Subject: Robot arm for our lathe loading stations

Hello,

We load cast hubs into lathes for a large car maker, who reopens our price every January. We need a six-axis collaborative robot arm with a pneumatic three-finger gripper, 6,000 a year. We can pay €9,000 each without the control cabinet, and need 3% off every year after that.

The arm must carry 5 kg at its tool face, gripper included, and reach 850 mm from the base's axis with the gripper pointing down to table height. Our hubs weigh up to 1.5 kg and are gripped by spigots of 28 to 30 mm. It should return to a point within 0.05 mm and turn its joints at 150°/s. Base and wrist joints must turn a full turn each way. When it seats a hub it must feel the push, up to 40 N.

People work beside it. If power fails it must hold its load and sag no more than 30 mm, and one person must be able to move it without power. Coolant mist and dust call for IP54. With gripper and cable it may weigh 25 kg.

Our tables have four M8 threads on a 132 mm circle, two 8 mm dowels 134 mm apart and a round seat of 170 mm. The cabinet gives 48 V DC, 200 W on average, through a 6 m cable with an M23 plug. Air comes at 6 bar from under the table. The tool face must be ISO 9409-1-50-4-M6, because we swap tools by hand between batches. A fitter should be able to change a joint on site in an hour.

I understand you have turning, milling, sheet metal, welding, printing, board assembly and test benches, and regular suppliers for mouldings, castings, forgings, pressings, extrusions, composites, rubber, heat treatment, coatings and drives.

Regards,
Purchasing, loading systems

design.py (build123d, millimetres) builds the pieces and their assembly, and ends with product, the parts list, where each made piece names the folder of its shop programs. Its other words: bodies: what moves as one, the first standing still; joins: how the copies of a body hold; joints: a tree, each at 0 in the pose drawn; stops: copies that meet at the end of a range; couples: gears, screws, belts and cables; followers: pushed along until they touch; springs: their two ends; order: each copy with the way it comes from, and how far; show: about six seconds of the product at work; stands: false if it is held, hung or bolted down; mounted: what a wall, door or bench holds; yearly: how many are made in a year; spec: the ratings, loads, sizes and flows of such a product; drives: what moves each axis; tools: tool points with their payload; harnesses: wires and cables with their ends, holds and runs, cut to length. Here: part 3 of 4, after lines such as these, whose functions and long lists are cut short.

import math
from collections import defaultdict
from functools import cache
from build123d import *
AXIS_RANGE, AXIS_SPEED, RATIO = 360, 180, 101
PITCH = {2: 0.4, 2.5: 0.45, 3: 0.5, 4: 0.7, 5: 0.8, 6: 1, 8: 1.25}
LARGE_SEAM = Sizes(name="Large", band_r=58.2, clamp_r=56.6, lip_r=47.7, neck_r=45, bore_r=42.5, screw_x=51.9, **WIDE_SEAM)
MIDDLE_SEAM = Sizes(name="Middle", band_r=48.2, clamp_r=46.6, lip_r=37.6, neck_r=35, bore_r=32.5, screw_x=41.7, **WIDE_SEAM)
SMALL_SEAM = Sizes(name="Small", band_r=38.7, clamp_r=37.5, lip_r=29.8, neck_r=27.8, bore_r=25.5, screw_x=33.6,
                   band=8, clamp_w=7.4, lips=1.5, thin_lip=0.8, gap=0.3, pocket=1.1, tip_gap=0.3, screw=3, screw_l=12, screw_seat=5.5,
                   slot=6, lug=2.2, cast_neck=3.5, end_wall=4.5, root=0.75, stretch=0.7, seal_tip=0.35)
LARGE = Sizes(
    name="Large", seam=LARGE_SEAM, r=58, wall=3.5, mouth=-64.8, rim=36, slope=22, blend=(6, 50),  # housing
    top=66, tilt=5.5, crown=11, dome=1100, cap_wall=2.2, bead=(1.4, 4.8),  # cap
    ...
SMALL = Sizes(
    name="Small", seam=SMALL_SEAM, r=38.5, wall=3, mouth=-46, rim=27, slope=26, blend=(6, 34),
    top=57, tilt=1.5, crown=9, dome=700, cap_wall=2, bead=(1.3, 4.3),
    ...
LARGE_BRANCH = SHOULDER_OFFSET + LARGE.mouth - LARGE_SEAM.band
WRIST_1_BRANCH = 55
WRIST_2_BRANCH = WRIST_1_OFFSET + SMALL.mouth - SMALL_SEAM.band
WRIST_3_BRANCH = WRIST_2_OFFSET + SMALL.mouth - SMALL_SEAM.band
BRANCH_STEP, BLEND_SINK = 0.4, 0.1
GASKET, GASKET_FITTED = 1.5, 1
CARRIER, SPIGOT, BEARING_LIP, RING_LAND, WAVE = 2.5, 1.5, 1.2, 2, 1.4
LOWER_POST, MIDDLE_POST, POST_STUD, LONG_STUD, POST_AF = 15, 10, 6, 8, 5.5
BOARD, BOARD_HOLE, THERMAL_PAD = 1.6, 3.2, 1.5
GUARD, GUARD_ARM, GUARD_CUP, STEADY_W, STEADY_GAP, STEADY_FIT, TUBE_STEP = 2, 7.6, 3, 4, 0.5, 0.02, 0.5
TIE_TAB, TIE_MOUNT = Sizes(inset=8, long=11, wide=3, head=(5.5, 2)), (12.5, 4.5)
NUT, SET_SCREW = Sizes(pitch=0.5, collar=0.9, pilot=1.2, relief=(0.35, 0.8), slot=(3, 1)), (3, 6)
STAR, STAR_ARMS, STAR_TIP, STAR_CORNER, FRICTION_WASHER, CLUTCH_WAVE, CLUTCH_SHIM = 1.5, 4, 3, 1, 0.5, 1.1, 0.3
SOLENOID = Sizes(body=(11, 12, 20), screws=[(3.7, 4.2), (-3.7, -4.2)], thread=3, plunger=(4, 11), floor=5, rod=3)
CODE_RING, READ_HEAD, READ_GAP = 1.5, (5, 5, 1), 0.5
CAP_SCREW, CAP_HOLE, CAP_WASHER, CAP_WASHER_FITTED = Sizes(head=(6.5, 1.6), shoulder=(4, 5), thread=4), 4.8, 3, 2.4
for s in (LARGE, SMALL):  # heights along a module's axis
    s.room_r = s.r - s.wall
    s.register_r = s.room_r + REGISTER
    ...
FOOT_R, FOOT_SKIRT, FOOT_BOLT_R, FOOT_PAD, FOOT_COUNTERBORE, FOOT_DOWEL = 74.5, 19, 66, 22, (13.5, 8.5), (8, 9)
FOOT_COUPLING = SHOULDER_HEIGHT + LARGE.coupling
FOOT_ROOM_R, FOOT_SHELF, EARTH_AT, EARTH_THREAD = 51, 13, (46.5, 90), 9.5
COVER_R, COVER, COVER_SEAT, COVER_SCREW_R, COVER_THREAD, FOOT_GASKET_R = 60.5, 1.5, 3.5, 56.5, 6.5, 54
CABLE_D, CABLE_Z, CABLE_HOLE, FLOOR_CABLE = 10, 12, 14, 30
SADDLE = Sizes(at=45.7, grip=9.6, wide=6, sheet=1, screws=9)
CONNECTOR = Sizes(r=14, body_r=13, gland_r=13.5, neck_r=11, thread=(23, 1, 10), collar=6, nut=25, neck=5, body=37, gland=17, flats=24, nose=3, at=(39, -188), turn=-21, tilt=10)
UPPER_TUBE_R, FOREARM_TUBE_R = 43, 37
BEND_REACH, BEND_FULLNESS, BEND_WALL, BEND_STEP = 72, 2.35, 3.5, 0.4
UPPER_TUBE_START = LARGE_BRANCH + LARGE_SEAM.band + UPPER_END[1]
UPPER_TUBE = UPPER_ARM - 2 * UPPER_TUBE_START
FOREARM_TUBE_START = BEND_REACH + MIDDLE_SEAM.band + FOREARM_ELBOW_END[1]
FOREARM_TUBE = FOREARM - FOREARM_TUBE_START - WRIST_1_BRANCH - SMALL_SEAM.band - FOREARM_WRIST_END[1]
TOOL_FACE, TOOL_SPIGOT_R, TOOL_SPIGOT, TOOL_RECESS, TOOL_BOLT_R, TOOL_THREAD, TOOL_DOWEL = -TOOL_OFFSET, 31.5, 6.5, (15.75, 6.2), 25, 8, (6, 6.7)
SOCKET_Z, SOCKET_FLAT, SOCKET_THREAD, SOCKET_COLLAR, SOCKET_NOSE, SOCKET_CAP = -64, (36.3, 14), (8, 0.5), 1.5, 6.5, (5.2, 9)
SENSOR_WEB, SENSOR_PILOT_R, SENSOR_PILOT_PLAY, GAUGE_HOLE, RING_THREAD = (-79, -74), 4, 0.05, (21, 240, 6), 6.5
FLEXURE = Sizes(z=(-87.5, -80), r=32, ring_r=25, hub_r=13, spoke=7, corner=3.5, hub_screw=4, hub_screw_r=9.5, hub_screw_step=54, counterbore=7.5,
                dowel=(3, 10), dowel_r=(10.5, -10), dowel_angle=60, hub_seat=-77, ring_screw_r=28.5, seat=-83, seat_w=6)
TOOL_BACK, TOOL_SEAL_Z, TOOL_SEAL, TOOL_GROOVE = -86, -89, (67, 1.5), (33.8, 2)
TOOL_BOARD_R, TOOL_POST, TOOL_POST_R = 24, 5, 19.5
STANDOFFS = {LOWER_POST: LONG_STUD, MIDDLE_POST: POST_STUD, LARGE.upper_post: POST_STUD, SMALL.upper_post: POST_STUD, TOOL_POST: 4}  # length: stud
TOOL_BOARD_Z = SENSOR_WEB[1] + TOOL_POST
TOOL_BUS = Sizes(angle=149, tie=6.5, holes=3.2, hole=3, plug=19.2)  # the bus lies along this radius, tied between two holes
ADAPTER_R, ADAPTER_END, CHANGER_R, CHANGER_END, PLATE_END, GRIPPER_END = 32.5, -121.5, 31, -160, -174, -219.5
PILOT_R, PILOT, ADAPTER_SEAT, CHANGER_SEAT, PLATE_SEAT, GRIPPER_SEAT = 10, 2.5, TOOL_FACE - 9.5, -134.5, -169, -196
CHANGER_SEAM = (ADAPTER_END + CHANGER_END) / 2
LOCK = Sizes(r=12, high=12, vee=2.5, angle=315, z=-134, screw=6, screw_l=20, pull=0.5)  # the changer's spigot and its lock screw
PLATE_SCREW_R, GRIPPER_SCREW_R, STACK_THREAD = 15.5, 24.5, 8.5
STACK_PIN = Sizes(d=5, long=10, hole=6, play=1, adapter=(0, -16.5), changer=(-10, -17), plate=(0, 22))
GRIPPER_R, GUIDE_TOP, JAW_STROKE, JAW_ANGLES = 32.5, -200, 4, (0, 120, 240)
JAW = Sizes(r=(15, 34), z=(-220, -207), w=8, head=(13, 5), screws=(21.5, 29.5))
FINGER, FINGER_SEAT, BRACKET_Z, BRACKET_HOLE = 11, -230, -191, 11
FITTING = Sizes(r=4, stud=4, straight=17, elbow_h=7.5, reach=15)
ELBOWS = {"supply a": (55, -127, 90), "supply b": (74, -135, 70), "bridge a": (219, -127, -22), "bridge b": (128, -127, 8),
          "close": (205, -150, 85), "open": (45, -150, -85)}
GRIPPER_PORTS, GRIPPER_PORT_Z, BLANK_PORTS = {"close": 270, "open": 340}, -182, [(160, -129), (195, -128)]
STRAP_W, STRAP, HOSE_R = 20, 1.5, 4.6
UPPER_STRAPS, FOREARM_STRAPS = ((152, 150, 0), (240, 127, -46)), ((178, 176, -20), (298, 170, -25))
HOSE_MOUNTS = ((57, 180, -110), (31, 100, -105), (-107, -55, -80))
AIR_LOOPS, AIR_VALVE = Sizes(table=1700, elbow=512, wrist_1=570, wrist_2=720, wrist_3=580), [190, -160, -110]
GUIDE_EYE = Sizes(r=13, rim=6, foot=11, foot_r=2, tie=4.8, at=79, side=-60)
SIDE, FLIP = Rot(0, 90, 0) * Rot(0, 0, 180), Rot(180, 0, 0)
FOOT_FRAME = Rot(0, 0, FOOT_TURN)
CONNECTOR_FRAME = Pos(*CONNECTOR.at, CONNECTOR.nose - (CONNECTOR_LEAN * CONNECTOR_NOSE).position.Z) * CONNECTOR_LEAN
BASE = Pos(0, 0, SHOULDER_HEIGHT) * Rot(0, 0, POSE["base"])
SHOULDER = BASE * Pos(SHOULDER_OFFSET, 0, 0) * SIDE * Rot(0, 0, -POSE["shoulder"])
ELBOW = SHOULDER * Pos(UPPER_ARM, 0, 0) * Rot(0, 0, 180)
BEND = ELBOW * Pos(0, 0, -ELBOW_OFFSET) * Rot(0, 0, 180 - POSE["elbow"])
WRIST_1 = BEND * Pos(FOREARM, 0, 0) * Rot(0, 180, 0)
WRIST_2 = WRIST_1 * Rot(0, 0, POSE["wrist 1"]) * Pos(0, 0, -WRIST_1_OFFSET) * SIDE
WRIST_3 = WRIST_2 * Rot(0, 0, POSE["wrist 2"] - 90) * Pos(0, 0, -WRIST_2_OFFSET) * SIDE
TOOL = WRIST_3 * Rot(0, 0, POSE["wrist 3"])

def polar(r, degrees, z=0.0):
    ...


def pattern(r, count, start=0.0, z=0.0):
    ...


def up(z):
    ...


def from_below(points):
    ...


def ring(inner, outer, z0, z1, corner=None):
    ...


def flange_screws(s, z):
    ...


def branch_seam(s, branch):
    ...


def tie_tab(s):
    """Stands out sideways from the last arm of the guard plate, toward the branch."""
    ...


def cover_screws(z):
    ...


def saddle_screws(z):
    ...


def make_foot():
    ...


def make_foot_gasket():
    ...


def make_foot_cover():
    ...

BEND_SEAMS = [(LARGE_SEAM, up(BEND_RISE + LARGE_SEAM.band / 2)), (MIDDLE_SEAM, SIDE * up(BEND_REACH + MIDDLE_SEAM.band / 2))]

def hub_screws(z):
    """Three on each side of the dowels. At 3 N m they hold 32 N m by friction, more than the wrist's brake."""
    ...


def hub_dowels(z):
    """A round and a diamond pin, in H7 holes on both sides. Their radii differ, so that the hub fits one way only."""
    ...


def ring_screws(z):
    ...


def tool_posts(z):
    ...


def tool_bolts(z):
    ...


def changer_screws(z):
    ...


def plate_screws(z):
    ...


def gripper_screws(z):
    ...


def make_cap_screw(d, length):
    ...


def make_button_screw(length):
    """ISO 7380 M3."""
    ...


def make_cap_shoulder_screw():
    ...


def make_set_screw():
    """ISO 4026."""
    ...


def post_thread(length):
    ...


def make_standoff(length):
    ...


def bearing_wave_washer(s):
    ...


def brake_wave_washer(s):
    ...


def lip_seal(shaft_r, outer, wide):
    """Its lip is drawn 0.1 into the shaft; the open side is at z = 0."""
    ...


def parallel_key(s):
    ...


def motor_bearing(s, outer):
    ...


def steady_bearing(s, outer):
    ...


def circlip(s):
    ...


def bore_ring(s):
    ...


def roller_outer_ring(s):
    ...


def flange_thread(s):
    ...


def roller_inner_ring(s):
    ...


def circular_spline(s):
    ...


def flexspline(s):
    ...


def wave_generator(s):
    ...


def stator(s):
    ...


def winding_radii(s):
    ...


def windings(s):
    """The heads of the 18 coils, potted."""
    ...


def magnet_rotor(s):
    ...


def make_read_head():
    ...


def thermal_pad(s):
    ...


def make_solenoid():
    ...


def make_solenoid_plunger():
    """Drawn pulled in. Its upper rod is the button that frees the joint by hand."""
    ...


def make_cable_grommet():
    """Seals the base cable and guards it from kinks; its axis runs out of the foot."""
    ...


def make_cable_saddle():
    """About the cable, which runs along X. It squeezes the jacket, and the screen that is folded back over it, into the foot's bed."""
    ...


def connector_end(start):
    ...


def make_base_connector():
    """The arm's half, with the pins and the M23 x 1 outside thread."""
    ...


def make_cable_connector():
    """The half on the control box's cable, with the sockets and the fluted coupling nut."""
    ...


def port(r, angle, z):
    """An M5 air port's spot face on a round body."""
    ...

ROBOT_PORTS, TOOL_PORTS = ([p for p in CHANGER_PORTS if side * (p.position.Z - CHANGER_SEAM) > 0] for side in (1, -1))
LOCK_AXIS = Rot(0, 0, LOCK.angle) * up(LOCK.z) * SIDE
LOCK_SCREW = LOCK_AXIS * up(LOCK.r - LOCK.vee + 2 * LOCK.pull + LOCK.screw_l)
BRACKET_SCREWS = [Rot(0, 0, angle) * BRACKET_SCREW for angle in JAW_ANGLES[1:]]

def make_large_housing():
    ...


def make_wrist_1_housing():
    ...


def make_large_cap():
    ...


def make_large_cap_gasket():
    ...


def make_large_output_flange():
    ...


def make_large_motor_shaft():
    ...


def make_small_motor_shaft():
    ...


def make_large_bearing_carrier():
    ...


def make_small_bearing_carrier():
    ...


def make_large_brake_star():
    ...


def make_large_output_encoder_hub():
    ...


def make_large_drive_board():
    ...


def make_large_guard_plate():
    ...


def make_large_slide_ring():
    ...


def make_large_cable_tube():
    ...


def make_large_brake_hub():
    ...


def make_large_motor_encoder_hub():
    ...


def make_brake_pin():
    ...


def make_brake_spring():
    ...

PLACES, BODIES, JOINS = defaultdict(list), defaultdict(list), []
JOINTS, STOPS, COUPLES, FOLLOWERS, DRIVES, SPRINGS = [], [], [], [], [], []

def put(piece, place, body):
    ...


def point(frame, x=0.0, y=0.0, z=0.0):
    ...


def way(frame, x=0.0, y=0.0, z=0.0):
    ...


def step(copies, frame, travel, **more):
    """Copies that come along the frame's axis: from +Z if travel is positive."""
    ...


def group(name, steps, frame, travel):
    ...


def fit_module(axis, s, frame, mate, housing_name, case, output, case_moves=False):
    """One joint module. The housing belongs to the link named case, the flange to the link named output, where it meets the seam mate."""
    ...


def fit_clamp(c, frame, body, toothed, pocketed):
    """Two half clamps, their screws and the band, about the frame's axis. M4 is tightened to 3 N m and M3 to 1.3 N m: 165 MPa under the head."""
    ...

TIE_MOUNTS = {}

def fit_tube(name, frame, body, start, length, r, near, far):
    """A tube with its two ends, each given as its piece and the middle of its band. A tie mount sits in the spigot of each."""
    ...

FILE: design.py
def couple(m, travel):
    return group(f"{m.axis} module", m.steps, m.frame, travel)


foot = put("Foot", FOOT_FRAME, "foot")
grommet = put("Cable grommet", FOOT_FRAME * up(CABLE_Z) * SIDE * up(FOOT_R), "foot")
earth_screw = put("Screw M4x8", FOOT_FRAME * Pos(*polar(*EARTH_AT, FOOT_SHELF - 0.8)) * FLIP, "foot")
foot_cover = put("Foot cover", FOOT_FRAME * up(COVER_SEAT - COVER), "foot")
foot_cover_screws = [put("Button screw M3x6", FOOT_FRAME * p, "foot") for p in from_below(cover_screws(COVER_SEAT - COVER))]
foot_gasket = put("Foot gasket", FOOT_FRAME * up(COVER_SEAT + GASKET_FITTED - GASKET), "foot")
saddle = put("Cable saddle", FOOT_FRAME * Pos(SADDLE.at, 0, CABLE_Z), "foot")
saddle_bolts = [put("Button screw M3x6", FOOT_FRAME * p, "foot") for p in from_below(saddle_screws(FOOT_SHELF - SADDLE.sheet))]
base_connector, cable_connector = put("Base connector", CONNECTOR_FRAME * FLIP, "foot"), put("Cable connector", CONNECTOR_FRAME, "foot")
JOINS.extend([[grommet, foot, "press"], [foot_gasket, foot, "glue"]])

MODULES = base, shoulder, elbow, wrist_1, wrist_2, wrist_3 = [
    fit_module("base", LARGE, BASE, FOOT_FRAME * up(FOOT_COUPLING), "Large housing", "link 1", "foot", case_moves=True),
    fit_module("shoulder", LARGE, SHOULDER, BASE * branch_seam(LARGE, LARGE_BRANCH), "Large housing", "link 2", "link 1", case_moves=True),
    fit_module("elbow", LARGE, ELBOW, BEND * BEND_SEAMS[0][1], "Large housing", "link 2", "link 3"),
    fit_module("wrist 1", SMALL, WRIST_1, WRIST_2 * branch_seam(SMALL, WRIST_2_BRANCH), "Wrist 1 housing", "link 3", "link 4"),
    fit_module("wrist 2", SMALL, WRIST_2, WRIST_3 * branch_seam(SMALL, WRIST_3_BRANCH), "Wrist 2 housing", "link 4", "link 5"),
    fit_module("wrist 3", SMALL, WRIST_3, TOOL * up(SMALL.coupling), "Wrist 3 housing", "link 5", "link 6")]

UPPER_AXIS, FOREARM_AXIS = SHOULDER * SIDE, BEND * SIDE
LARGE_BAND_AT, MIDDLE_BAND_AT, WRIST_BAND_AT = LARGE_BRANCH + LARGE_SEAM.band / 2, BEND_REACH + MIDDLE_SEAM.band / 2, WRIST_1_BRANCH + SMALL_SEAM.band / 2
elbow_bend = put("Elbow bend", BEND, "link 3")


def on_tool(piece, place=Location(), body="link 6"):
    return put(piece, TOOL * place, body)


sensor_housing, flexure, foil, tool_flange = map(on_tool, ("Sensor housing", "Sensor flexure", "Strain gauge foil", "Tool flange"))
tool_seal, tool_board = on_tool("Tool flange seal", up(TOOL_SEAL_Z)), on_tool("Tool board", up(TOOL_BOARD_Z))
tool_socket = on_tool("Tool socket", up(SOCKET_Z) * SIDE * up(SOCKET_FLAT[0]))
socket_cap = on_tool("Socket cap", up(SOCKET_Z) * SIDE * up(SOCKET_FLAT[0] + SOCKET_COLLAR))
hub_pins = [on_tool(pin, Pos(*p) * Rot(0, 0, FLEXURE.dowel_angle)) for pin, p in zip(("Hub dowel", "Hub diamond pin"), hub_dowels(SENSOR_WEB[1] - FLEXURE.dowel[1]))]
JOINS.extend([[foil, flexure, "glue"], *[[pin, flexure, "press"] for pin in hub_pins]])  # m6 and s6 pins in H7 holes, with retaining compound

SENSOR_STEPS = [
    {"put": [sensor_housing]}, step(tool_socket, TOOL * SIDE, 20), step(socket_cap, TOOL * SIDE, 20),
    *group("sensor", [{"put": [tool_flange]}, step(flexure, TOOL, 20), step(hub_pins, TOOL, 20), step(foil, TOOL, 20),
                      step([on_tool("Screw M3x10", Pos(*p)) for p in ring_screws(FLEXURE.seat)], TOOL, 20), step(tool_seal, TOOL, 20)], TOOL, -30),
    step([on_tool("Screw M4x10", Pos(*p)) for p in hub_screws(FLEXURE.hub_seat)], TOOL, 40),
    step([on_tool(f"Standoff M3x{TOOL_POST}", Pos(*p)) for p in tool_posts(SENSOR_WEB[1])], TOOL, 40), step(tool_board, TOOL, 40),
    step([on_tool("Button screw M3x4", Pos(*p)) for p in tool_posts(TOOL_BOARD_Z + BOARD)], TOOL, 40)]

adapter, changer, tool_half, gripper_plate, gripper = map(on_tool, ("Tool adapter", "Tool changer", "Changer tool half", "Gripper plate", "Gripper body"))
tool_dowel = on_tool("Tool dowel", Pos(TOOL_BOLT_R, 0, TOOL_FACE - TOOL_DOWEL[0]))
brackets = [on_tool("Sensor bracket", Rot(0, 0, angle)) for angle in JAW_ANGLES[1:]]
adapter_pin, changer_pin, *plate_pins = (on_tool(piece, Pos(*at, z - STACK_PIN.long / 2)) for piece, at, z in (
    ("Stack dowel", STACK_PIN.adapter, ADAPTER_END), ("Changer pin", STACK_PIN.changer, CHANGER_SEAM),
    ("Stack dowel", STACK_PIN.plate, CHANGER_END), ("Stack dowel", STACK_PIN.plate, PLATE_END)))
JOINS.extend([pin, seat, "press"] for pin, seat in [(tool_dowel, tool_flange), (adapter_pin, changer), (changer_pin, tool_half), *zip(plate_pins, (tool_half, gripper))])
jaws, fingers, finger_screws = [], [], []
for number, angle in enumerate(JAW_ANGLES, 1):
    name, turn = f"jaw {number}", Rot(0, 0, angle)
    jaws.append(on_tool("Gripper jaw", turn, name))
    fingers.append(on_tool("Finger", turn, name))
    finger_screws += [on_tool("Screw M3x16", turn * Pos(x, 0, FINGER_SEAT) * FLIP, name) for x in JAW.screws]
    JOINTS.append({"name": name, "type": "slide", "on": "link 6", "moves": name, "at": point(TOOL * turn, sum(JAW.r) / 2, 0, sum(JAW.z) / 2),
                   "axis": way(TOOL * turn, -1), "range": [0, JAW_STROKE]})
    STOPS.extend({"joint": name, "at": at, "between": [jaws[-1], gripper]} for at in (0, JAW_STROKE))
    DRIVES.append({"joint": name, "by": [gripper, jaws[-1]], "rated": 108, "peak": 140, "speed": 130})

ELBOW_PLACES = {name: port(CHANGER_R, angle, z) * Rot(0, 0, swivel) for name, (angle, z, swivel) in ELBOWS.items()}
NIPPLE_PLACES = {name: port(GRIPPER_R, angle, GRIPPER_PORT_Z) for name, angle in GRIPPER_PORTS.items()}
PLUG_PLACES = [port(CHANGER_R, *p) for p in BLANK_PORTS]
air_elbows = {name: on_tool("Elbow fitting", place) for name, place in ELBOW_PLACES.items()}
air_nipples = {name: on_tool("Straight fitting", place) for name, place in NIPPLE_PLACES.items()}
GRIPPER_STEPS = [
    step(tool_dowel, TOOL, -20), step(adapter, TOOL, -20),
    step([on_tool("Screw M6x16", p) for p in from_below(tool_bolts(ADAPTER_SEAT))], TOOL, -40),
    *group("changer", [{"put": [changer]}, step(adapter_pin, TOOL, 20)], TOOL, -20),
    step([on_tool("Screw M4x20", p) for p in from_below(changer_screws(CHANGER_SEAT))], TOOL, -40),
    *group("tool half", [{"put": [tool_half]}, step(changer_pin, TOOL, 20), step(plate_pins[0], TOOL, -20)], TOOL, -20),
    step(on_tool("Changer lock screw", LOCK_SCREW), TOOL * LOCK_AXIS, 30),
    step(gripper_plate, TOOL, -20), step([on_tool("Screw M4x16", p) for p in from_below(plate_screws(PLATE_SEAT))], TOOL, -40),
    *group("gripper", [{"put": [gripper, *jaws]}, step(plate_pins[1], TOOL, 20)], TOOL, -20),
    step([on_tool("Screw M4x30", p) for p in from_below(gripper_screws(GRIPPER_SEAT))], TOOL, -70),
    step(fingers, TOOL, -30), step(finger_screws, TOOL, -40),
    *[step(copy, TOOL * place, 20) for bracket, place in zip(brackets, BRACKET_SCREWS) for copy in (bracket, on_tool("Screw M3x10", place))],
    *[step(on_tool("Port plug", place), TOOL * place, 10) for place in PLUG_PLACES],
    *[step(air_nipples[name], TOOL * place, 10) for name, place in NIPPLE_PLACES.items()],
    *[step(air_elbows[name], TOOL * place, 10) for name, place in ELBOW_PLACES.items()]]

STRAP_PLACES = [*[("Upper arm strap", UPPER_AXIS * up(z) * Rot(0, 0, side), "link 2", UPPER_TUBE_R) for z, side, _ in UPPER_STRAPS],
                *[("Forearm strap", FOREARM_AXIS * up(z) * Rot(0, 0, side), "link 3", FOREARM_TUBE_R) for z, side, _ in FOREARM_STRAPS]]
straps = [put(*place[:3]) for place in STRAP_PLACES]
JOINS.extend([strap, "Upper tube-1" if strap.startswith("Upper") else "Forearm tube-1", "tie"] for strap in straps)  # closed by hooks and loops
MOUNT_BASES = [("Wrist 2 housing-1", "link 4", WRIST_2 * SIDE, SMALL.r - BRANCH_STEP), ("Wrist 3 housing-1", "link 5", WRIST_3 * SIDE, SMALL.r - BRANCH_STEP),
               (adapter, "link 6", TOOL, ADAPTER_R)]
MOUNT_SEATS = [frame * up(z) * Rot(0, 0, side) * Pos(r, 0, 0) for (*_, frame, r), (z, side, _) in zip(MOUNT_BASES, HOSE_MOUNTS)]
hose_mounts = [put("Hose mount", seat * SIDE * Rot(0, 0, 90), body) for seat, (_, body, *_) in zip(MOUNT_SEATS, MOUNT_BASES)]
JOINS.extend([mount, piece, "glue"] for mount, (piece, *_) in zip(hose_mounts, MOUNT_BASES))
EYE_FRAME = CONNECTOR_FRAME * up(GUIDE_EYE.at) * Rot(0, 0, GUIDE_EYE.side)
guide_eye, eye_tie = put("Guide eye", EYE_FRAME, "foot"), put("Eye tie", EYE_FRAME * up(-GUIDE_EYE.foot * 2 / 3), "foot")
JOINS.extend([[eye_tie, cable_connector, "tie"], [eye_tie, guide_eye, "tie"]])

# The arm is built on a stand that leaves the foot open from below; the four M8 bolts belong to the table
ORDER = [
    {"put": [foot]}, step(grommet, FOOT_FRAME * SIDE, 30), step(base_connector, FOOT_FRAME, 30), step(cable_connector, CONNECTOR_FRAME, 30),
    *couple(base, 30), *fit_clamp(LARGE_SEAM, BASE * up(LARGE.coupling), "foot", "Large output flange-1", foot),
    *[step(copy, FOOT_FRAME, -30) for copy in (earth_screw, saddle, saddle_bolts, foot_gasket, foot_cover, foot_cover_screws)],
    *couple(shoulder, 30), *fit_clamp(LARGE_SEAM, SHOULDER * up(LARGE.coupling), "link 1", "Large output flange-2", "Large housing-1"),
    *fit_tube("Upper tube", UPPER_AXIS, "link 2", UPPER_TUBE_START, UPPER_TUBE, UPPER_TUBE_R, ("Upper tube end", LARGE_BAND_AT), ("Upper tube end", ELBOW * SIDE, LARGE_BAND_AT)),
    *fit_clamp(LARGE_SEAM, UPPER_AXIS * up(LARGE_BAND_AT), "link 2", "Upper tube end-1", "Large housing-2"),
    *group("elbow module", elbow.steps, UPPER_AXIS, 30), *fit_clamp(LARGE_SEAM, ELBOW * SIDE * up(LARGE_BAND_AT), "link 2", "Upper tube end-2", "Large housing-3"),
    step(elbow_bend, BEND, -30), *fit_clamp(LARGE_SEAM, ELBOW * up(LARGE.coupling), "link 3", "Large output flange-3", elbow_bend),
    *fit_tube("Forearm tube", FOREARM_AXIS, "link 3", FOREARM_TUBE_START, FOREARM_TUBE, FOREARM_TUBE_R,
              ("Forearm elbow end", MIDDLE_BAND_AT), ("Forearm wrist end", WRIST_1 * SIDE, WRIST_BAND_AT)),
    *fit_clamp(MIDDLE_SEAM, FOREARM_AXIS * up(MIDDLE_BAND_AT), "link 3", "Forearm elbow end-1", elbow_bend),
    *group("wrist 1 module", wrist_1.steps, FOREARM_AXIS, 30), *fit_clamp(SMALL_SEAM, WRIST_1 * SIDE * up(WRIST_BAND_AT), "link 3", "Forearm wrist end-1", "Wrist 1 housing-1"),
    *group("wrist 2 module", wrist_2.steps, WRIST_1, -30), *fit_clamp(SMALL_SEAM, WRIST_1 * up(SMALL.coupling), "link 4", "Small output flange-1", "Wrist 2 housing-1"),
    *group("wrist 3 module", wrist_3.steps, WRIST_2, -30), *fit_clamp(SMALL_SEAM, WRIST_2 * up(SMALL.coupling), "link 5", "Small output flange-2", "Wrist 3 housing-1"),
    *group("tool end", SENSOR_STEPS, TOOL, -30), *fit_clamp(SMALL_SEAM, WRIST_3 * up(SMALL.coupling), "link 6", "Small output flange-3", sensor_housing),
    *[closing for m in MODULES for closing in m.closing],
    *GRIPPER_STEPS, *[step(mount, seat * SIDE, 10) for mount, seat in zip(hose_mounts, MOUNT_SEATS)], step(guide_eye, EYE_FRAME * SIDE, 10),
    {"put": [*straps, eye_tie], "in_place": "wound"}]

# +48V: from the control box by the floor cable and the base cable, fused there at 8 A slow; 4 A usual, 12 A for a second. It passes from board to board, as does the twisted RS-485 pair
# The thinner wires have their own fuses: 3 A on the elbow's board for the wrists (AWG26 silicone bears 4.6 A), 1 A on wrist 3's board for the tool
# +12V, 1 A, and +3V3: step-down stages on each drive board; the tool's supply, off, 12 or 24 V at 1 A, and +3V3: on the tool board
# Motors: the bridge of their own drive board, by three leads on J3. With the gear's losses the large joints take 8.9 A rms at rated torque and 12.4 A
# at the peak (17.5 A crest, sensed to 27.5 A); the wrists take 1.1 and 2.8 A
# Brakes: solenoid soldered to J4, between Q8 of the second processor and Q7 of the first; without power the spring sets the pin
# Encoders: two read heads on each drive board, each on the SPI of its own processor
# Force sensor: gauge leads on J3 of the tool board; tool socket: on its J2
# Stop button: on the pendant. The drives brake into the control box's energy absorber, which stays on the bus and holds it under 56 V;
# then the box cuts +48V, and the 12 V stages shut off gates and solenoids, so that all brakes fall in
# Earth: the base cable's green-yellow core, on a screw of its own in the foot; its screen lies under the cable saddle
# Bus wires are threaded just before their seam closes, and motor leads come in with the stator; both are listed at the step where they are plugged
HARNESSES = []
# Size and steady amps of the bus, from the base out. It is held on both sides of each joint, so that no plug takes twist or pull
# Through a joint the wires lie loose in a braided sleeve, and are so fine that the stretch along the axis alone bears 340 degrees or more each way
BUS_WIRES = [("AWG18", 6), ("AWG18", 5), ("AWG18", 4), ("AWG22", 2.5), ("AWG26", 2), ("AWG26", 1.5), ("AWG28", 0.6)]
FUSED_LINKS = (3, 6)
# Through base and shoulder each pole is split into four such wires. They are welded to the plugs' tails on the still side of the ties
FINE_WIRE, FINE_WIRES = "AWG26", 4
AXIS_TAIL, BRANCH_TAIL, MOTOR_LEADS = {"Large": 57, "Small": 41}, {"Large": 36, "Small": 31}, {"Large": 100, "Small": 72}
SOCKET_NETS = ["AI2", "AI3", "DI1", "DI0", "+24V", "DO1", "DO0", "GND"]
GAUGE_NETS = ["EXCITATION", *[f"GAUGE_{k}{pole}" for k in range(1, 7) for pole in "PN"], "GND"]


def motor_amps(s, torque):
    return torque / (RATIO * s.efficiency * s.torque_per_amp)


def places(frame, *spots):
    """Points given by radius, angle and height."""
    return [point(frame, *polar(*spot)) for spot in spots]


def loop_height(s):
    return s.board + BOARD + s.plug_h + 9


def axis_tie(m):
    s = m.s
    return {"tie": m.guard, "at": point(m.frame, s.mouth_r - s.bundle_r, 0, s.axis_tie), "along": way(m.frame, z=1)}


def branch_tie(m):
    s = m.s
    place = m.frame * tie_tab(s) * Pos(0, TIE_TAB.long - 3, s.guard + GUARD + s.bundle_r + 0.1)
    return {"tie": m.guard, "at": point(place), "along": way(place, y=1)}


def mount_tie(mount, s):
    return {"tie": mount, "at": point(TIE_MOUNTS[mount], z=TIE_MOUNT[1] + s.bundle_r + 0.1), "along": way(TIE_MOUNTS[mount], x=1), "after": mount}


def axis_crest(s):
    """Where the wires pass over from the axis plug to the tie at the guard plate's mouth."""
    return s.plug_r / 2, s.axis_plug, s.axis_tie + s.plug_r / 4


def axis_tail(m, end):
    return [end, AXIS_TAIL[m.s.name], *places(m.frame, axis_crest(m.s)), "axis tie"]


def branch_tail(m, tie, end):
    s = m.s
    return [tie, BRANCH_TAIL[s.name], *places(m.frame, (s.plug_r - 1, s.branch_plug + 8, loop_height(s) - 2)), end]


def through_axis(m):
    """Down the cable tube."""
    return places(m.frame, (0, 0, m.s.board), (0, 0, 0), (0, 0, m.s.tube_start - 3))


def through_branch(m):
    """From the branch up through the board's notch to the guard plate's tab."""
    s = m.s
    return places(m.frame, (s.case_r + 7, 0, 8), (s.board_r - s.notch[1] / 2 + 1, 0, s.board), (s.board_r - 6, -7, s.guard + 1))


def axis_plug(m):
    return {"board": m.board, "ref": "J1", "fitted_in_place": True}


def branch_plug(m):
    return {"board": m.board, "ref": "J2"}


def splice(body, place):
    """Four ultrasonic welds in shrink sleeves, along the place's X axis."""
    return {"by": "splice", "body": body, "at": point(place), "along": way(place, x=1), "row": way(place, y=1)}


def axis_splice(m):
    return splice(m.case, m.frame * Pos(*polar(*axis_crest(m.s))) * Rot(0, 0, m.s.axis_plug))


def spliced_axis_tail(m, end):
    half = AXIS_TAIL[m.s.name] / 2
    return [[end, half, "axis splice"], ["axis splice", half, "axis tie"]]


def bus_wires(number, start="a", end="b", fine=False):
    """The white and the blue wire are twisted as a pair before they are laid."""
    size, amps = BUS_WIRES[number]
    size, count = (FINE_WIRE, FINE_WIRES) if fine else (size, 1)
    pair = max(size, "AWG22")
    feed = ["FUSED>+48V", f"{start}.5"] if number in FUSED_LINKS else ["+48V", f"{start}.1"]
    return [*count * [[*feed, f"{end}.1", f"{size} silicone red", amps / count], ["GND", f"{start}.2", f"{end}.2", f"{size} silicone black", amps / count]],
            ["BUS_A", f"{start}.3", f"{end}.3", f"{pair} silicone white", 0.05], ["BUS_B", f"{start}.4", f"{end}.4", f"{pair} silicone blue", 0.05]]


def twisted(*runs):
    return [{"via": run, "cover": "twisted"} for run in runs]


def sleeved(*run):
    return {"via": list(run), "cover": "braid"}


def bus_link(number, after, start, end, holds, *runs):
    HARNESSES.append({"name": f"Bus {number}", "after": after, "ends": {"a": start, "b": end}, "holds": holds, "wires": bus_wires(number), "runs": list(runs)})


def joint_link(number, after, inner, outer, free):
    """Out through the axis of one module, and in through the branch of the next."""
    bus_link(number, after, axis_plug(inner), branch_plug(outer), {"axis tie": axis_tie(inner), "branch tie": branch_tie(outer)}, axis_tail(inner, "a"),
             sleeved("axis tie", free, *through_axis(inner), *through_branch(outer), "branch tie"), branch_tail(outer, "branch tie", "b"))


def connector(own, mate, place):
    return {"on": mate, "drawn": own, "by": "M23 6", "at": point(place), "out": way(place, z=1)}


def robot_cable(start, end):
    """Supply, earth and a twisted pair."""
    return {"kind": "3x2.5 + 2x0.34 screened robot cable", "d": CABLE_D, "from": start, "to": end,
            "cores": [[net, pin, pin, f"{colour} {size} mm2", amps] for net, pin, size, colour, amps in CABLE_CORES]}


def core_tails(start, ends):
    return [[net, f"{start}.{pin}", end, f"{size} mm2 flex {colour}", amps] for (net, pin, size, colour, amps), end in zip(CABLE_CORES, ends)]


def lead_end(copy, place, pins):
    return {"on": copy, "by": "lead", "at": point(place), "out": way(place, z=1), "pins": {str(k): point(place, *p) for k, p in enumerate(pins, 1)}}


EARTH = FOOT_FRAME * Pos(*polar(*EARTH_AT, FOOT_SHELF))
# M23 power insert, 5 + PE: the leading earth contact, bonded to the shell, stands in place 3. Net, contact, mm2, colour, steady amps
CABLE_CORES = [("+48V", "1", 2.5, "red", BUS_WIRES[0][1]), ("GND", "2", 2.5, "black", BUS_WIRES[0][1]),
               ("BUS_A", "4", 0.34, "white", 0.05), ("BUS_B", "5", 0.34, "blue", 0.05), ("PE", "3", 2.5, "green-yellow", 0)]
BASE_GLAND, CABLE_GLAND = CONNECTOR_FRAME * FLIP * up(connector_end(CONNECTOR.collar)), CONNECTOR_FRAME * up(connector_end(CONNECTOR.nut + CONNECTOR.neck))
HARNESSES.append({
    "name": "Base cable", "after": earth_screw,
    "ends": {"plug": connector(base_connector, cable_connector, BASE_GLAND),
             "a": {"by": "strip", "at": point(FOOT_FRAME, SADDLE.at - 20, 0, CABLE_Z), "along": way(FOOT_FRAME, -1)},
             "foot splice": splice("foot", FOOT_FRAME * Pos(SADDLE.at - 32, 0, CABLE_Z)), "axis splice": axis_splice(base), "b": axis_plug(base),
             "earth": {"on": earth_screw, "by": "ring M4", "at": point(EARTH), "out": way(EARTH, y=-1), "row": [0, 0, -1]}},
    "holds": {"grommet": {"by": grommet, "at": point(FOOT_FRAME, FOOT_R - 5, 0, CABLE_Z), "along": way(FOOT_FRAME, -1)},
              "saddle": {"by": saddle, "at": point(FOOT_FRAME, SADDLE.at, 0, CABLE_Z), "along": way(FOOT_FRAME, -1), "after": saddle}, "axis tie": axis_tie(base)},
    "runs": [["plug", 330, [-80, -125, 38], [-128, -45, 25], [-122, 36, 15], "grommet", 23.8, "saddle", 20, "a"],
             {"via": ["a", 12, "foot splice"], "cover": "shrink"},  # a glue-lined boot fixes these welds to the clamped jacket
             sleeved("foot splice", 216, point(FOOT_FRAME, -2, 0, 32), *through_axis(base)[::-1], "axis tie"), *spliced_axis_tail(base, "b"),
             ["a", 76, point(FOOT_FRAME, -4, 8, 11), "earth"]],
    "cables": [robot_cable("plug", "a")],
    "wires": [*core_tails("a", [*(f"foot splice.{k}" for k in range(1, 5)), "earth.1"]),
              *bus_wires(0, "foot splice", "axis splice", fine=True), *bus_wires(0, "axis splice")]})
HARNESSES.append({
    "name": "Floor cable",  # only the first stretch of its 6 m is drawn
    "ends": {"plug": connector(cable_connector, base_connector, CABLE_GLAND),
             "box": {"by": "open", "at": point(CABLE_GLAND, z=FLOOR_CABLE), "out": way(CABLE_GLAND, z=-1)}},
    "runs": [["plug", FLOOR_CABLE, "box"]], "cables": [robot_cable("box", "plug")]})

at_shoulder, at_elbow, at_bend, at_wrist = TIE_MOUNTS
BRANCH_SPLICE = BASE * tie_tab(LARGE) * Pos(-3, -4, LARGE.guard + 12) * Rot(0, 0, -90) * Rot(0, -55, 0)
HARNESSES.append({
    "name": "Bus 1", "after": "@shoulder module",
    "ends": {"a": axis_plug(shoulder), "axis splice": axis_splice(shoulder), "branch splice": splice(base.case, BRANCH_SPLICE), "b": branch_plug(base)},
    "holds": {"axis tie": axis_tie(shoulder), "branch tie": branch_tie(base)},
    "runs": [*spliced_axis_tail(shoulder, "a"), sleeved("axis tie", 200, *through_axis(shoulder), *through_branch(base), "branch tie"),
             ["branch tie", 16, "branch splice"], ["branch splice", 22, "b"]],
    "wires": [*bus_wires(1, end="axis splice"), *bus_wires(1, "axis splice", "branch splice", fine=True), *bus_wires(1, "branch splice")]})
bus_link(2, "@elbow module", branch_plug(shoulder), branch_plug(elbow),
         {"shoulder tie": branch_tie(shoulder), "elbow tie": branch_tie(elbow), **{mount: mount_tie(mount, LARGE) for mount in (at_shoulder, at_elbow)}},
         *twisted(branch_tail(shoulder, "shoulder tie", "a"), branch_tail(elbow, "elbow tie", "b"),
                  ["shoulder tie", 135, *through_branch(shoulder)[::-1], at_shoulder, 212, at_elbow, 135, *through_branch(elbow), "elbow tie"]))
bus_link(3, "@wrist 1 module", axis_plug(elbow), branch_plug(wrist_1),
         {"axis tie": axis_tie(elbow), "branch tie": branch_tie(wrist_1), **{mount: mount_tie(mount, SMALL) for mount in (at_bend, at_wrist)}},
         axis_tail(elbow, "a"), sleeved("axis tie", 310, *through_axis(elbow), point(BEND, 2, 0, 15), point(BEND, 25, 0, -12), point(BEND, BEND_REACH), at_bend),
         *twisted([at_bend, 202, at_wrist, 110, *through_branch(wrist_1), "branch tie"], branch_tail(wrist_1, "branch tie", "b")))
joint_link(4, "@wrist 2 module", wrist_1, wrist_2, 204)
joint_link(5, "@wrist 3 module", wrist_2, wrist_3, 172)
TOOL_TIE = TOOL * Rot(0, 0, TOOL_BUS.angle) * Pos(TOOL_BUS.tie, 0, TOOL_BOARD_Z + BOARD + 1.5)
bus_link(6, "@tool end", axis_plug(wrist_3), {"board": tool_board, "ref": "J1", "after": "Button screw M3x4-1"},
         {"axis tie": axis_tie(wrist_3), "tool tie": {"tie": tool_board, "at": point(TOOL_TIE), "along": way(TOOL_TIE, x=1), "after": "Button screw M3x4-1"}},
         axis_tail(wrist_3, "a"), sleeved("axis tie", 121.5, *through_axis(wrist_3), "tool tie"),
         ["tool tie", 27, *places(TOOL, (12, TOOL_BUS.angle, -61), (16, TOOL_BUS.angle, -53.5)), "b"])

for m in MODULES:
    s, top = m.s, loop_height(m.s)
    outlet = m.frame * Rot(0, 0, s.lead_angle) * Pos(winding_radii(s)[1] - 1.5, 0, s.stack[1] + s.winding) * Rot(0, 36, 0)
    round_star = [(s.board_r - s.notch[1] / 2 + 0.5, s.lead_angle, z) for z in (s.star + 2, s.board)]
    over_board = [(s.board_r - s.notch[1], s.lead_angle + 5, top - 6), (s.motor_plug + 4, (s.lead_angle + s.pad_angle) / 2, top + 1), (s.motor_plug, s.pad_angle - 8, top - 2)]
    HARNESSES.append({
        "name": f"{m.axis.capitalize()} motor leads", "after": m.last,
        "ends": {"motor": lead_end(m.coils, outlet, [(0, k * s.notch[0] / 5, 0) for k in (-1, 0, 1)]), "drive": {"board": m.board, "ref": "J3", "fitted_in_place": True}},
        "runs": [["motor", MOTOR_LEADS[s.name], *places(m.frame, *round_star, *over_board), "drive"]],
        "wires": [[f"MOTOR_{phase}", f"motor.{k}", f"drive.{k}", f"{s.motor_wire} {colour}", round(motor_amps(s, s.rated), 1)]
                  for k, (phase, colour) in enumerate(zip("UVW", ("red", "yellow", "black")), 1)]})

COLOURS = ["white", "brown", "green", "yellow", "grey", "pink", "blue", "red"]
for name, cut, copy, outlet, plug, spots, nets, size, amps in (
        ("Tool socket leads", 50, tool_socket, up(SOCKET_Z) * SIDE * up(SOCKET_FLAT[0] - 8) * FLIP, "J2", [(19, 5, -61), (17, 45, -55), (16, 80, -53)],
         SOCKET_NETS, "AWG28 silicone", 1),
        ("Gauge leads", 45, foil, Pos(*polar(*GAUGE_HOLE[:2], FLEXURE.z[1] + 0.2)), "J3", [(21, 240, -68), (19.5, 245, -58), (13, 268, -56)],
         GAUGE_NETS, "AWG32 PTFE", 0.02)):
    HARNESSES.append({
        "name": name, "after": "Button screw M3x4-1",
        "ends": {"unit": lead_end(copy, TOOL * outlet, pattern(1.5, len(nets))), "board": {"board": tool_board, "ref": plug, "fitted_in_place": True}},
        "runs": [["unit", cut, *places(TOOL, *spots), "board"]],
        "wires": [[net, f"unit.{k}", f"board.{k}", f"{size} {colour}", amps] for k, (net, colour) in enumerate(zip(nets, 2 * COLOURS), 1)]})


def elbow_end(name):
    place = TOOL * ELBOW_PLACES[name]
    return {"on": air_elbows[name], "by": "fitting", "at": point(place, FITTING.reach, 0, FITTING.elbow_h), "out": way(place, 1)}


def nipple_end(name):
    place = TOOL * NIPPLE_PLACES[name]
    return {"on": air_nipples[name], "by": "fitting", "at": point(place, z=FITTING.straight), "out": way(place, z=1)}


def slanted(place, degrees):
    """A way that leans from the Z axis of a place toward its Y axis."""
    return way(place * Rot(-degrees, 0, 0), z=1)


def hose(start, end):
    return {"kind": "blue PU air hose", "d": 4, "from": start, "to": end}


for name, cut, start, end, spots in (
        ("Closing hose", 105, elbow_end("close"), nipple_end("close"), [(-12, -64, -157), (-3, -80, -171), (0, -68, -182)]),
        ("Opening hose", 105, elbow_end("open"), nipple_end("open"), [(64, -10, -157), (76, -25, -171), (64, -23, -182)]),
        ("Bridge hose", 80, elbow_end("bridge a"), elbow_end("bridge b"), [(-42, -4, -157), (-41, 12, -162), (-32, 25, -155)])):
    HARNESSES.append({"name": name, "ends": {"a": start, "b": end}, "cables": [hose("a", "b")], "runs": [["a", cut, *[point(TOOL, *p) for p in spots], "b"]]})

# The air line is strapped on outside, and has slack for all the travel of the joints
# It goes down through the table's cable outlet. The slack for base and shoulder hangs under the table, and its weight draws the line back
# The table and its 5/2 valve are left out
# The elbow's loop arches off the upper arm, and turns sharply up to the forearm
# Each wrist joint has a loop of its own behind the tool, which winds round that joint's neck
AIR_HOLDS = {}
for strap, (_, place, _, r), (*_, slant) in zip(straps, STRAP_PLACES, UPPER_STRAPS + FOREARM_STRAPS):
    AIR_HOLDS[strap] = {"by": strap, "at": point(place, r + HOSE_R), "along": slanted(place, slant)}
for mount, seat, (*_, slant) in zip(hose_mounts, MOUNT_SEATS, HOSE_MOUNTS):
    AIR_HOLDS[mount] = {"tie": mount, "at": point(seat, TIE_MOUNT[1] + HOSE_R + 0.3), "along": slanted(seat, slant)}
AIR_WAY = ["valve", AIR_LOOPS.table, [215, -129, -288], [235, -102, -475], [190, -164, -637], [105, -281, -553], [110, -274, -365], [133, -238, -180],
           [130, -199, 5], [124, -191, 26], [113, -184, 48], [70, -155, 109], [23, -128, 168], [-17, -106, 234], straps[0],
           96, [-29, -100, 355], straps[1],
           AIR_LOOPS.elbow, [13, -176, 418], [76, -175, 389], [108, -115, 367], [109, -47, 389], [107, -16, 452], [131, -47, 509], straps[2],
           125, [209, -130, 455], straps[3],
           AIR_LOOPS.wrist_1, [271, -173, 345], [286, -165, 266], [300, -186, 190], [308, -257, 164], [304, -313, 219], [292, -324, 298], hose_mounts[0],
           AIR_LOOPS.wrist_2, [265, -296, 450], [270, -210, 447], [272, -149, 383], [267, -137, 295], [260, -187, 224], [257, -274, 221], [265, -335, 284], hose_mounts[1],
           AIR_LOOPS.wrist_3, [315, -318, 433], [332, -240, 437], [324, -179, 385], [297, -174, 309], [276, -233, 258], [279, -314, 255], hose_mounts[2]]
HARNESSES.append({
    "name": "Air line",
    "ends": {"valve": {"by": "open", "at": AIR_VALVE, "out": [0, 0, -1]}, "a": elbow_end("supply a"), "b": elbow_end("supply b")},
    "holds": AIR_HOLDS,
    "runs": [{"via": AIR_WAY, "cover": "spiral"},
             [hose_mounts[2], 196, *[point(TOOL, *p) for p in ((5, -43, -102), (-32, -24, -108), (-42, 14, -113), (-26, 40, -120), (-2, 44, -126))], "a"],
             [hose_mounts[2], 225, *[point(TOOL, *p) for p in ((10, -54, -99), (-36, -36, -120), (-52, 12, -140), (-30, 42, -147))], "b"]],
    "cables": [hose("valve", "a"), hose("valve", "b")]})

# Pieces

GREY, BLUE, BRIGHT = "#85837f paint", "#a9c8e2 plastic", "aluminium"
CAST, BAR, STRONG_BAR = "aluminium A356", "aluminium 6061-T6", "aluminium 7075-T6"  # castings and forgings go out to a heat treater for T6 before they are machined
PIECES = {}


def made(names, material, finish, **more):
    for name in names:
        PIECES[name] = {"folder": name.lower().replace(" ", "_"), "material": material, "finish": finish, **more}


def bought(name, what, material, finish, grams, **more):
    PIECES[name] = {"bought": what, "material": material, "finish": finish, "grams": grams, **more}


def both(*names):
    return [f"{size} {name}" for name in names for size in ("Large", "Small")]


def threads(d, places, depth, male=False, pitch=None):
    """Threads that run down the Z axis of each place."""
    places = [p if isinstance(p, Location) else Pos(*p) for p in places]
    return [{"male": male, "d": d, "pitch": pitch or PITCH[d], "from": point(p), "to": point(p, z=-depth)} for p in places]


made(["Large housing", "Wrist 1 housing", "Wrist 2 housing", "Wrist 3 housing", "Elbow bend"], CAST, GREY)
made(["Foot", "Upper tube", "Upper tube end", "Forearm tube", "Forearm elbow end", "Forearm wrist end", "Sensor housing", "Tool flange", "Tool adapter", "Gripper plate",
      *both("output encoder hub")], BAR, BRIGHT)
made(["Sensor flexure", *both("output flange")], STRONG_BAR, BRIGHT)
made([f"{size} {kind} clamp" for size in ("Large", "Middle", "Small") for kind in ("tapped", "counterbored")], BAR, BRIGHT)
made(["Large band", "Middle band", "Small band"], "rubber NBR", "black rubber")
made(both("cap"), "PP", BLUE)
made(["Foot gasket", *both("cap gasket")], "foam", "black foam")  # closed-cell EPDM, self-adhesive
made(both("slide ring"), "PTFE", "light grey plastic")
made(both("cable tube"), "mild steel S235", "steel")
made(both("motor shaft"), "alloy steel 42CrMo4", "steel")
made(both("bearing carrier"), "aluminium A380", BRIGHT)
made(["Brake pin", *both("brake hub", "motor encoder hub")], "steel C45", "steel")
made(["Brake spring", *both("brake star")], "spring steel", "steel")  # the stars are hardened
made(["Foot cover"], "aluminium 5052-H32", BRIGHT)
made(both("guard plate"), "PBT-GF30", "black plastic")
made(["Tool board", *both("drive board")], "FR4", "green")
made(["Finger"], BAR, "black anodised")
for s in (LARGE, SMALL):
    for piece, male in (("motor shaft", True), ("motor encoder hub", False)):
        PIECES[f"{s.name} {piece}"]["threads"] = threads(s.nut, [up(s.shaft_end)], s.shaft_end - s.thread_start, male, NUT.pitch)

# Grams: flexspline, outer ring, inner ring, circular spline, wave generator; stack, coils, rotor
for s, gear_grams, gear_rating, motor_grams, motor_rating in (
        (LARGE, (135, 520, 360, 175, 150), "157 N m peak, 284 N m momentary", (230, 110, 230), "1.5 N m at 9.4 A, peak 4.2 N m"),
        (SMALL, (36, 165, 100, 42, 32), "28 N m peak, 54 N m momentary", (92, 20, 62), "0.42 N m at 3 A, peak 1.2 N m")):
    unit = f"strain wave reducer, hat unit {s.gear} with sealed crossed roller bearing, 200 and 202 teeth, {s.rated} N m average, {gear_rating}"
    for piece, grams in zip(("flexspline", "output bearing outer ring", "output bearing inner ring", "circular spline", "wave generator"), gear_grams):
        bought(f"{s.name} {piece}", unit, "hardened alloy steel", "steel", grams)
    PIECES[f"{s.name} output bearing inner ring"]["threads"] = threads(s.screw, from_below(flange_screws(s, s.spline_top)), flange_thread(s))
    unit = f"frameless torque motor {2 * s.stator_r:g} x {s.stack[1] - s.stack[0]:g}, bore {2 * s.rotor_r:g}, 48 V, 3200 rpm, {motor_rating}"
    for piece, material, finish, grams in zip(("stator", "windings", "rotor"), ("laminated silicon steel", "copper, potted", "steel ring with neodymium magnets"), ("steel", "copper", "nickel"), motor_grams):
        bought(f"{s.name} {piece}", unit, material, finish, grams)
    PIECES[f"{s.name} bearing inner ring"] = PIECES[f"{s.name} bearing outer ring"] = {"bought": f"BEARING {s.bearing}"}
    size = s.r / LARGE.r
    for piece, shaft_r, outer in (("motor seal", s.journal_r, s.seal_r), ("output seal", s.nose_r, s.nose_seal_r)):
        bought(f"{s.name} {piece}", f"rotary shaft seal {2 * shaft_r:g} x {2 * outer:g} x {s.seal_w}, type G, nbr", "rubber NBR", "black rubber", round(2.4 * size ** 2, 1))
    for kind in ("inner", "outer"):
        bought(f"{s.name} steady bearing {kind} ring", f"thin-section ball bearing {s.steady} ZZ, {2 * s.tip_r:g} x {2 * s.steady_r:g} x {STEADY_W}", "bearing steel", "steel", round(1.8 * size ** 2, 1))
    for piece, what, waves, fitted, (sheet, free, newtons), grams in (("bearing", f"for bearing {s.bearing}", 3, WAVE, s.preload, 2.2),
                                                                      ("brake", f"{2 * s.sleeve_r} x {2 * s.disc_r}", 4, CLUTCH_WAVE, s.clutch, 5.3)):
        bought(f"{s.name} {piece} wave washer", f"wave spring washer {what}, sheet {sheet}, {waves} waves, free height {free}, {newtons} N at {fitted}",
               "spring steel", "steel", round(grams * sheet * size ** 2, 1), flexible=True)
    bought(f"{s.name} clutch shim", f"shim ring DIN 988 {2 * s.sleeve_r} x {2 * s.disc_r}, picked from 0.1 to 0.5 so that the braked joint slips at {s.slip} N m",
           "steel", "steel", round(1.6 * size ** 2, 1))
    bought(f"{s.name} friction washer", f"friction washer {2 * s.sleeve_r} x {2 * s.disc_r} x {FRICTION_WASHER}, sintered bronze, oil-impregnated, friction 0.12",
           "sintered bronze", "bronze", round(2.4 * size ** 2, 1))
    bought(f"{s.name} key", f"parallel key DIN6885 A {s.key[0]} x {s.key[0]} x {s.key[1]}, steel C45", "steel C45", "steel", round(0.0073 * s.key[0] ** 2 * s.key[1], 1))
    bought(f"{s.name} circlip", f"shaft circlip DIN 471 {2 * s.step_r:g} x {s.clip[0]}", "spring steel", "blackened spring steel", round(1.8 * size ** 2, 1), flexible=True)
    bought(f"{s.name} encoder ring", f"magnetic encoder code ring {2 * s.sleeve_r} x {2 * s.disc_r} x {CODE_RING}, two tracks, absolute", "steel with ferrite layer", "black", round(6 * size ** 2, 1))
    bought(f"{s.name} thermal pad", f"thermal pad {s.pad[0] - 1} x {s.pad[1] - 1} x {THERMAL_PAD}, 3 W/m K, self-adhesive", "silicone", "pink rubber", round(1.2 * size ** 2, 1))
    bought(f"{s.name} bore ring", f"single-turn retaining ring without lugs, light series, for bore {2 * s.bearing_r:g}", "spring steel", "steel", round(0.8 * size ** 2, 1), flexible=True)

# With the coil cold, 700 ampere-turns at 12 V push 0.6 N across the open gap, and over 4 N at its end
for piece, grams in (("Brake solenoid", 12), ("Solenoid plunger", 1.4)):
    bought(piece, "push solenoid, frame 20 x 12 x 11, 15 ohm, 12 V for 50 ms to pull in, 0.5 W held, stroke 2.2, with solder pins", "steel", "zinc steel", grams)
PIECES["Brake solenoid"]["threads"] = threads(2, from_below([(x, y, 0) for x, y in SOLENOID.screws]), SOLENOID.thread)
bought("Motor read head", "magnetic encoder read head for the motor, 18 bit, SPI, 3.3 V", "epoxy", "black plastic", 0.1)
bought("Output read head", "magnetic encoder read head for the output, absolute 20 bit, SPI, 3.3 V", "epoxy", "black plastic", 0.1)

for length, stud in STANDOFFS.items():
    bought(f"Standoff M3x{length}", f"male-female hexagon standoff M3 x {length} + {stud}, 5.5 across flats, steel", "steel", "zinc steel", round(0.2 * length, 1),
           threads=threads(3, [(0, 0, 0)], stud, male=True) + threads(3, [(0, 0, length)], post_thread(length)))
# Cap screws are of class 12.9; they, the set screws and the standoffs carry a pre-applied thread lock
for name in PLACES:
    if name.startswith(("Screw M", "Button screw M")):
        PIECES[name] = {"bought": ("ISO4762 " if name.startswith("Screw") else "ISO7380 ") + name.split()[-1]}
PIECES.update({"Tool dowel": {"bought": "ISO2338 6x12"}, "Hub dowel": {"bought": "ISO2338 3x10"}, "Stack dowel": {"bought": "ISO2338 5x10"},
               "Set screw M3x6": {"bought": "ISO4026 M3x6"}, "Tool flange seal": {"bought": "ORING 67x1.5"}})
bought("Cap shoulder screw", "low-head shoulder screw M3, shoulder 4 x 5", "stainless steel", "steel", 1.1,
       threads=threads(3, [(0, 0, -CAP_SCREW.shoulder[1])], CAP_SCREW.thread, male=True))
bought("Cap washer", "rubber sealing washer 4 x 6.5 x 3, 80 Shore A", "rubber EPDM", "black rubber", 0.1)
AIR_STUD = threads(5, [(0, 0, 0)], FITTING.stud, male=True)
bought("Cable grommet", "sleeve grommet, hole 14, round cable 10", "rubber EPDM", "black rubber", 3)
for piece, kind, grams, place, male in (("Base connector", "cable coupler with pins", 85, Location(), True), ("Cable connector", "cable plug with sockets", 115, FLIP, False)):
    bought(piece, f"circular connector M23, {kind}, 5 + PE, 28 A, screened, IP67", "brass", "nickel", grams,
           threads=threads(CONNECTOR.thread[0], [place], CONNECTOR.thread[2], male, CONNECTOR.thread[1]))
bought("Cable saddle", "screen earthing saddle clamp for round cable 10, two holes 3.4 at 18", "steel", "zinc steel", 1.4)
bought("Tie mount", "cable tie mount 12.5 x 12.5 with acrylic foam adhesive", "PA6", "black plastic", 0.3)
bought("Tool socket", "circular connector M8 A, 8 pins, panel, front mount, 30 V, 1.5 A, with leads", "brass", "nickel", 6,
       threads=threads(SOCKET_THREAD[0], [(0, 0, 0)], 8, male=True, pitch=SOCKET_THREAD[1])
       + threads(8, [(0, 0, SOCKET_COLLAR + SOCKET_NOSE)], SOCKET_NOSE, male=True, pitch=1))
bought("Socket cap", "protective screw cap for circular connector M8, with seal", "brass", "nickel", 3, threads=threads(8, [FLIP], SOCKET_NOSE + 0.3, pitch=1))
bought("Strain gauge foil", "strain gauge foil, six full bridges of 1000 ohm, with leads", "polyimide", "amber plastic", 0.2)
CHANGER_UNIT = "manual tool changer, size 62, locked by a hexagon key, with locating pin and air ways, 6 bar"
bought("Tool changer", CHANGER_UNIT, "aluminium", "black anodised", 128,
       threads=threads(LOCK.screw, [LOCK_AXIS * up(CHANGER_R)], CHANGER_R - LOCK.r) + threads(5, ROBOT_PORTS, 5))
bought("Changer tool half", CHANGER_UNIT, "aluminium", "black anodised", 160,
       threads=threads(4, from_below(plate_screws(CHANGER_END)), STACK_THREAD) + threads(5, TOOL_PORTS, 5))
bought("Changer lock screw", CHANGER_UNIT, "hardened steel", "blackened steel", 3, threads=threads(LOCK.screw, [(0, 0, 0)], LOCK.screw_l - LOCK.vee, male=True))
bought("Changer pin", CHANGER_UNIT, "hardened steel", "steel", 1.5)
GRIPPER_UNIT = "three-finger centric gripper, double-acting air cylinder with wedge hook, size 50, 4 mm a jaw, 325 N at 6 bar"
bought("Gripper body", GRIPPER_UNIT, "aluminium, hard anodised", "#80795a paint", 280,
       threads=threads(5, NIPPLE_PLACES.values(), 5) + threads(3, [place * up(-5) for place in BRACKET_SCREWS], BRACKET_HOLE - 5))
bought("Gripper jaw", GRIPPER_UNIT, "hardened steel", "steel", 19, threads=threads(3, from_below([(x, 0, JAW.z[0]) for x in JAW.screws]), 7.5))
bought("Sensor bracket", GRIPPER_UNIT, "PA6", "black plastic", 2)
bought("Elbow fitting", "miniature push-in elbow M5, 4 mm tube, swivelling, 10 bar", "brass", "nickel", 5, threads=AIR_STUD)
bought("Straight fitting", "miniature push-in fitting M5, 4 mm tube, straight, 10 bar", "brass", "nickel", 4, threads=AIR_STUD)
bought("Port plug", "screw plug M5 with seal", "brass", "nickel", 2, threads=AIR_STUD)
bought("Upper arm strap", "hook-and-loop strap 20 x 330", "fabric", "black fabric", 4)
bought("Forearm strap", "hook-and-loop strap 20 x 300", "fabric", "black fabric", 4)
bought("Hub diamond pin", "ground diamond dowel pin 3 x 10, s6 shank", "hardened alloy steel", "steel", 0.5)
bought("Hose mount", "cable tie mount 12.5 x 12.5 for curved faces, with acrylic foam adhesive", "PA6", "black plastic", 0.3)
bought("Guide eye", "nylon hose guide eye, 26 mm bore, with foot", "PA6", "black plastic", 3.4)
bought("Eye tie", "cable tie 4.8 x 120", "PA6", "black plastic", 0.8)


def copies(name, piece):
    return [place * piece for place in PLACES[name]]


if __name__ == "__main__":
    assembly = Compound(children=[
        *copies("Foot", make_foot()),  # Foot
        *copies("Cable grommet", make_cable_grommet()),  # Cable grommet
        *copies("Screw M4x8", make_cap_screw(4, 8)),  # Screw M4x8
        *copies("Cable saddle", make_cable_saddle()),  # Cable saddle
        *copies("Base connector", make_base_connector()),  # Base connector
        *copies("Cable connector", make_cable_connector()),  # Cable connector
        *copies("Foot gasket", make_foot_gasket()),  # Foot gasket
        *copies("Foot cover", make_foot_cover()),  # Foot cover
        *copies("Button screw M3x6", make_button_screw(6)),  # Button screw M3x6
        *copies("Large housing", make_large_housing()),  # Large housing
        *copies("Large stator", stator(LARGE)),  # Large stator
        *copies("Large windings", windings(LARGE)),  # Large windings
        *copies("Large motor seal", lip_seal(LARGE.journal_r, LARGE.seal_r, LARGE.seal_w)),  # Large motor seal
        *copies("Large bearing wave washer", bearing_wave_washer(LARGE)),  # Large bearing wave washer
        *copies("Large motor shaft", make_large_motor_shaft()),  # Large motor shaft
        *copies("Large rotor", magnet_rotor(LARGE)),  # Large rotor
        *copies("Large key", parallel_key(LARGE)),  # Large key
        *copies("Large circlip", circlip(LARGE)),  # Large circlip
        *copies("Large bearing inner ring", motor_bearing(LARGE, outer=False)),  # Large bearing inner ring
        *copies("Large bearing outer ring", motor_bearing(LARGE, outer=True)),  # Large bearing outer ring
        *copies("Large bearing carrier", make_large_bearing_carrier()),  # Large bearing carrier
        *copies("Standoff M3x15", make_standoff(LOWER_POST)),  # Standoff M3x15
        *copies("Large flexspline", flexspline(LARGE)),  # Large flexspline
        *copies("Large output bearing outer ring", roller_outer_ring(LARGE)),  # Large output bearing outer ring
        *copies("Large output bearing inner ring", roller_inner_ring(LARGE)),  # Large output bearing inner ring
        *copies("Large circular spline", circular_spline(LARGE)),  # Large circular spline
        *copies("Large wave generator", wave_generator(LARGE)),  # Large wave generator
        *copies("Screw M4x35", make_cap_screw(4, 35)),  # Screw M4x35
        *copies("Large output flange", make_large_output_flange()),  # Large output flange
        *copies("Large cable tube", make_large_cable_tube()),  # Large cable tube
        *copies("Large output seal", lip_seal(LARGE.nose_r, LARGE.nose_seal_r, LARGE.seal_w)),  # Large output seal
        *copies("Screw M4x25", make_cap_screw(4, 25)),  # Screw M4x25
        *copies("Large slide ring", make_large_slide_ring()),  # Large slide ring
        *copies("Brake spring", make_brake_spring()),  # Brake spring
        *copies("Brake pin", make_brake_pin()),  # Brake pin
        *copies("Solenoid plunger", make_solenoid_plunger()),  # Solenoid plunger
        *copies("Brake solenoid", make_solenoid()),  # Brake solenoid
        *copies("Screw M2x4", make_cap_screw(2, 4)),  # Screw M2x4
        *copies("Large brake hub", make_large_brake_hub()),  # Large brake hub
        *copies("Large brake star", make_large_brake_star()),  # Large brake star
        *copies("Large friction washer", ring(LARGE.sleeve_r, LARGE.disc_r, 0, FRICTION_WASHER)),  # Large friction washer
        *copies("Large brake wave washer", brake_wave_washer(LARGE)),  # Large brake wave washer
        *copies("Large clutch shim", ring(LARGE.sleeve_r, LARGE.disc_r, 0, CLUTCH_SHIM)),  # Large clutch shim
        *copies("Large motor encoder hub", make_large_motor_encoder_hub()),  # Large motor encoder hub
        *copies("Large bore ring", bore_ring(LARGE)),  # Large bore ring
        *copies("Large encoder ring", ring(LARGE.sleeve_r, LARGE.disc_r, 0, CODE_RING)),  # Large encoder ring
        *copies("Large output encoder hub", make_large_output_encoder_hub()),  # Large output encoder hub
        *copies("Set screw M3x6", make_set_screw()),  # Set screw M3x6
        *copies("Large thermal pad", thermal_pad(LARGE)),  # Large thermal pad
        *copies("Large drive board", make_large_drive_board()),  # Large drive board
        *copies("Motor read head", make_read_head()),  # Motor read head
        *copies("Output read head", make_read_head()),  # Output read head
        *copies("Standoff M3x10", make_standoff(MIDDLE_POST)),  # Standoff M3x10
        *copies("Large guard plate", make_large_guard_plate()),  # Large guard plate
        *copies("Large steady bearing inner ring", steady_bearing(LARGE, outer=False)),  # Large steady bearing inner ring
        *copies("Large steady bearing outer ring", steady_bearing(LARGE, outer=True)),  # Large steady bearing outer ring
        *copies("Standoff M3x6", make_standoff(SMALL.upper_post)),  # Standoff M3x6
        *copies("Large cap gasket", make_large_cap_gasket()),  # Large cap gasket
        *copies("Large cap", make_large_cap()),  # Large cap
        *copies("Cap washer", ring(CAP_SCREW.shoulder[0] / 2, CAP_SCREW.head[0] / 2, 0, CAP_WASHER)),  # Cap washer
        *copies("Cap shoulder screw", make_cap_shoulder_screw()),  # Cap shoulder screw
        *copies("Wrist 1 housing", make_wrist_1_housing()),  # Wrist 1 housing
        *copies("Small stator", stator(SMALL)),  # Small stator
        *copies("Small windings", windings(SMALL)),  # Small windings
        *copies("Small motor seal", lip_seal(SMALL.journal_r, SMALL.seal_r, SMALL.seal_w)),  # Small motor seal
        *copies("Small bearing wave washer", bearing_wave_washer(SMALL)),  # Small bearing wave washer
        *copies("Small motor shaft", make_small_motor_shaft()),  # Small motor shaft
        *copies("Small rotor", magnet_rotor(SMALL)),  # Small rotor
        *copies("Small key", parallel_key(SMALL)),  # Small key
        *copies("Small circlip", circlip(SMALL)),  # Small circlip
        *copies("Small bearing inner ring", motor_bearing(SMALL, outer=False)),  # Small bearing inner ring
        *copies("Small bearing outer ring", motor_bearing(SMALL, outer=True)),  # Small bearing outer ring
        *copies("Small bearing carrier", make_small_bearing_carrier()),  # Small bearing carrier
        *copies("Small flexspline", flexspline(SMALL)),  # Small flexspline
        *copies("Small output bearing outer ring", roller_outer_ring(SMALL)),  # Small output bearing outer ring
        *copies("Small output bearing inner ring", roller_inner_ring(SMALL)),  # Small output bearing inner ring
        *copies("Small circular spline", circular_spline(SMALL)),  # Small circular spline
        *copies("Small wave generator", wave_generator(SMALL)),  # Small wave generator
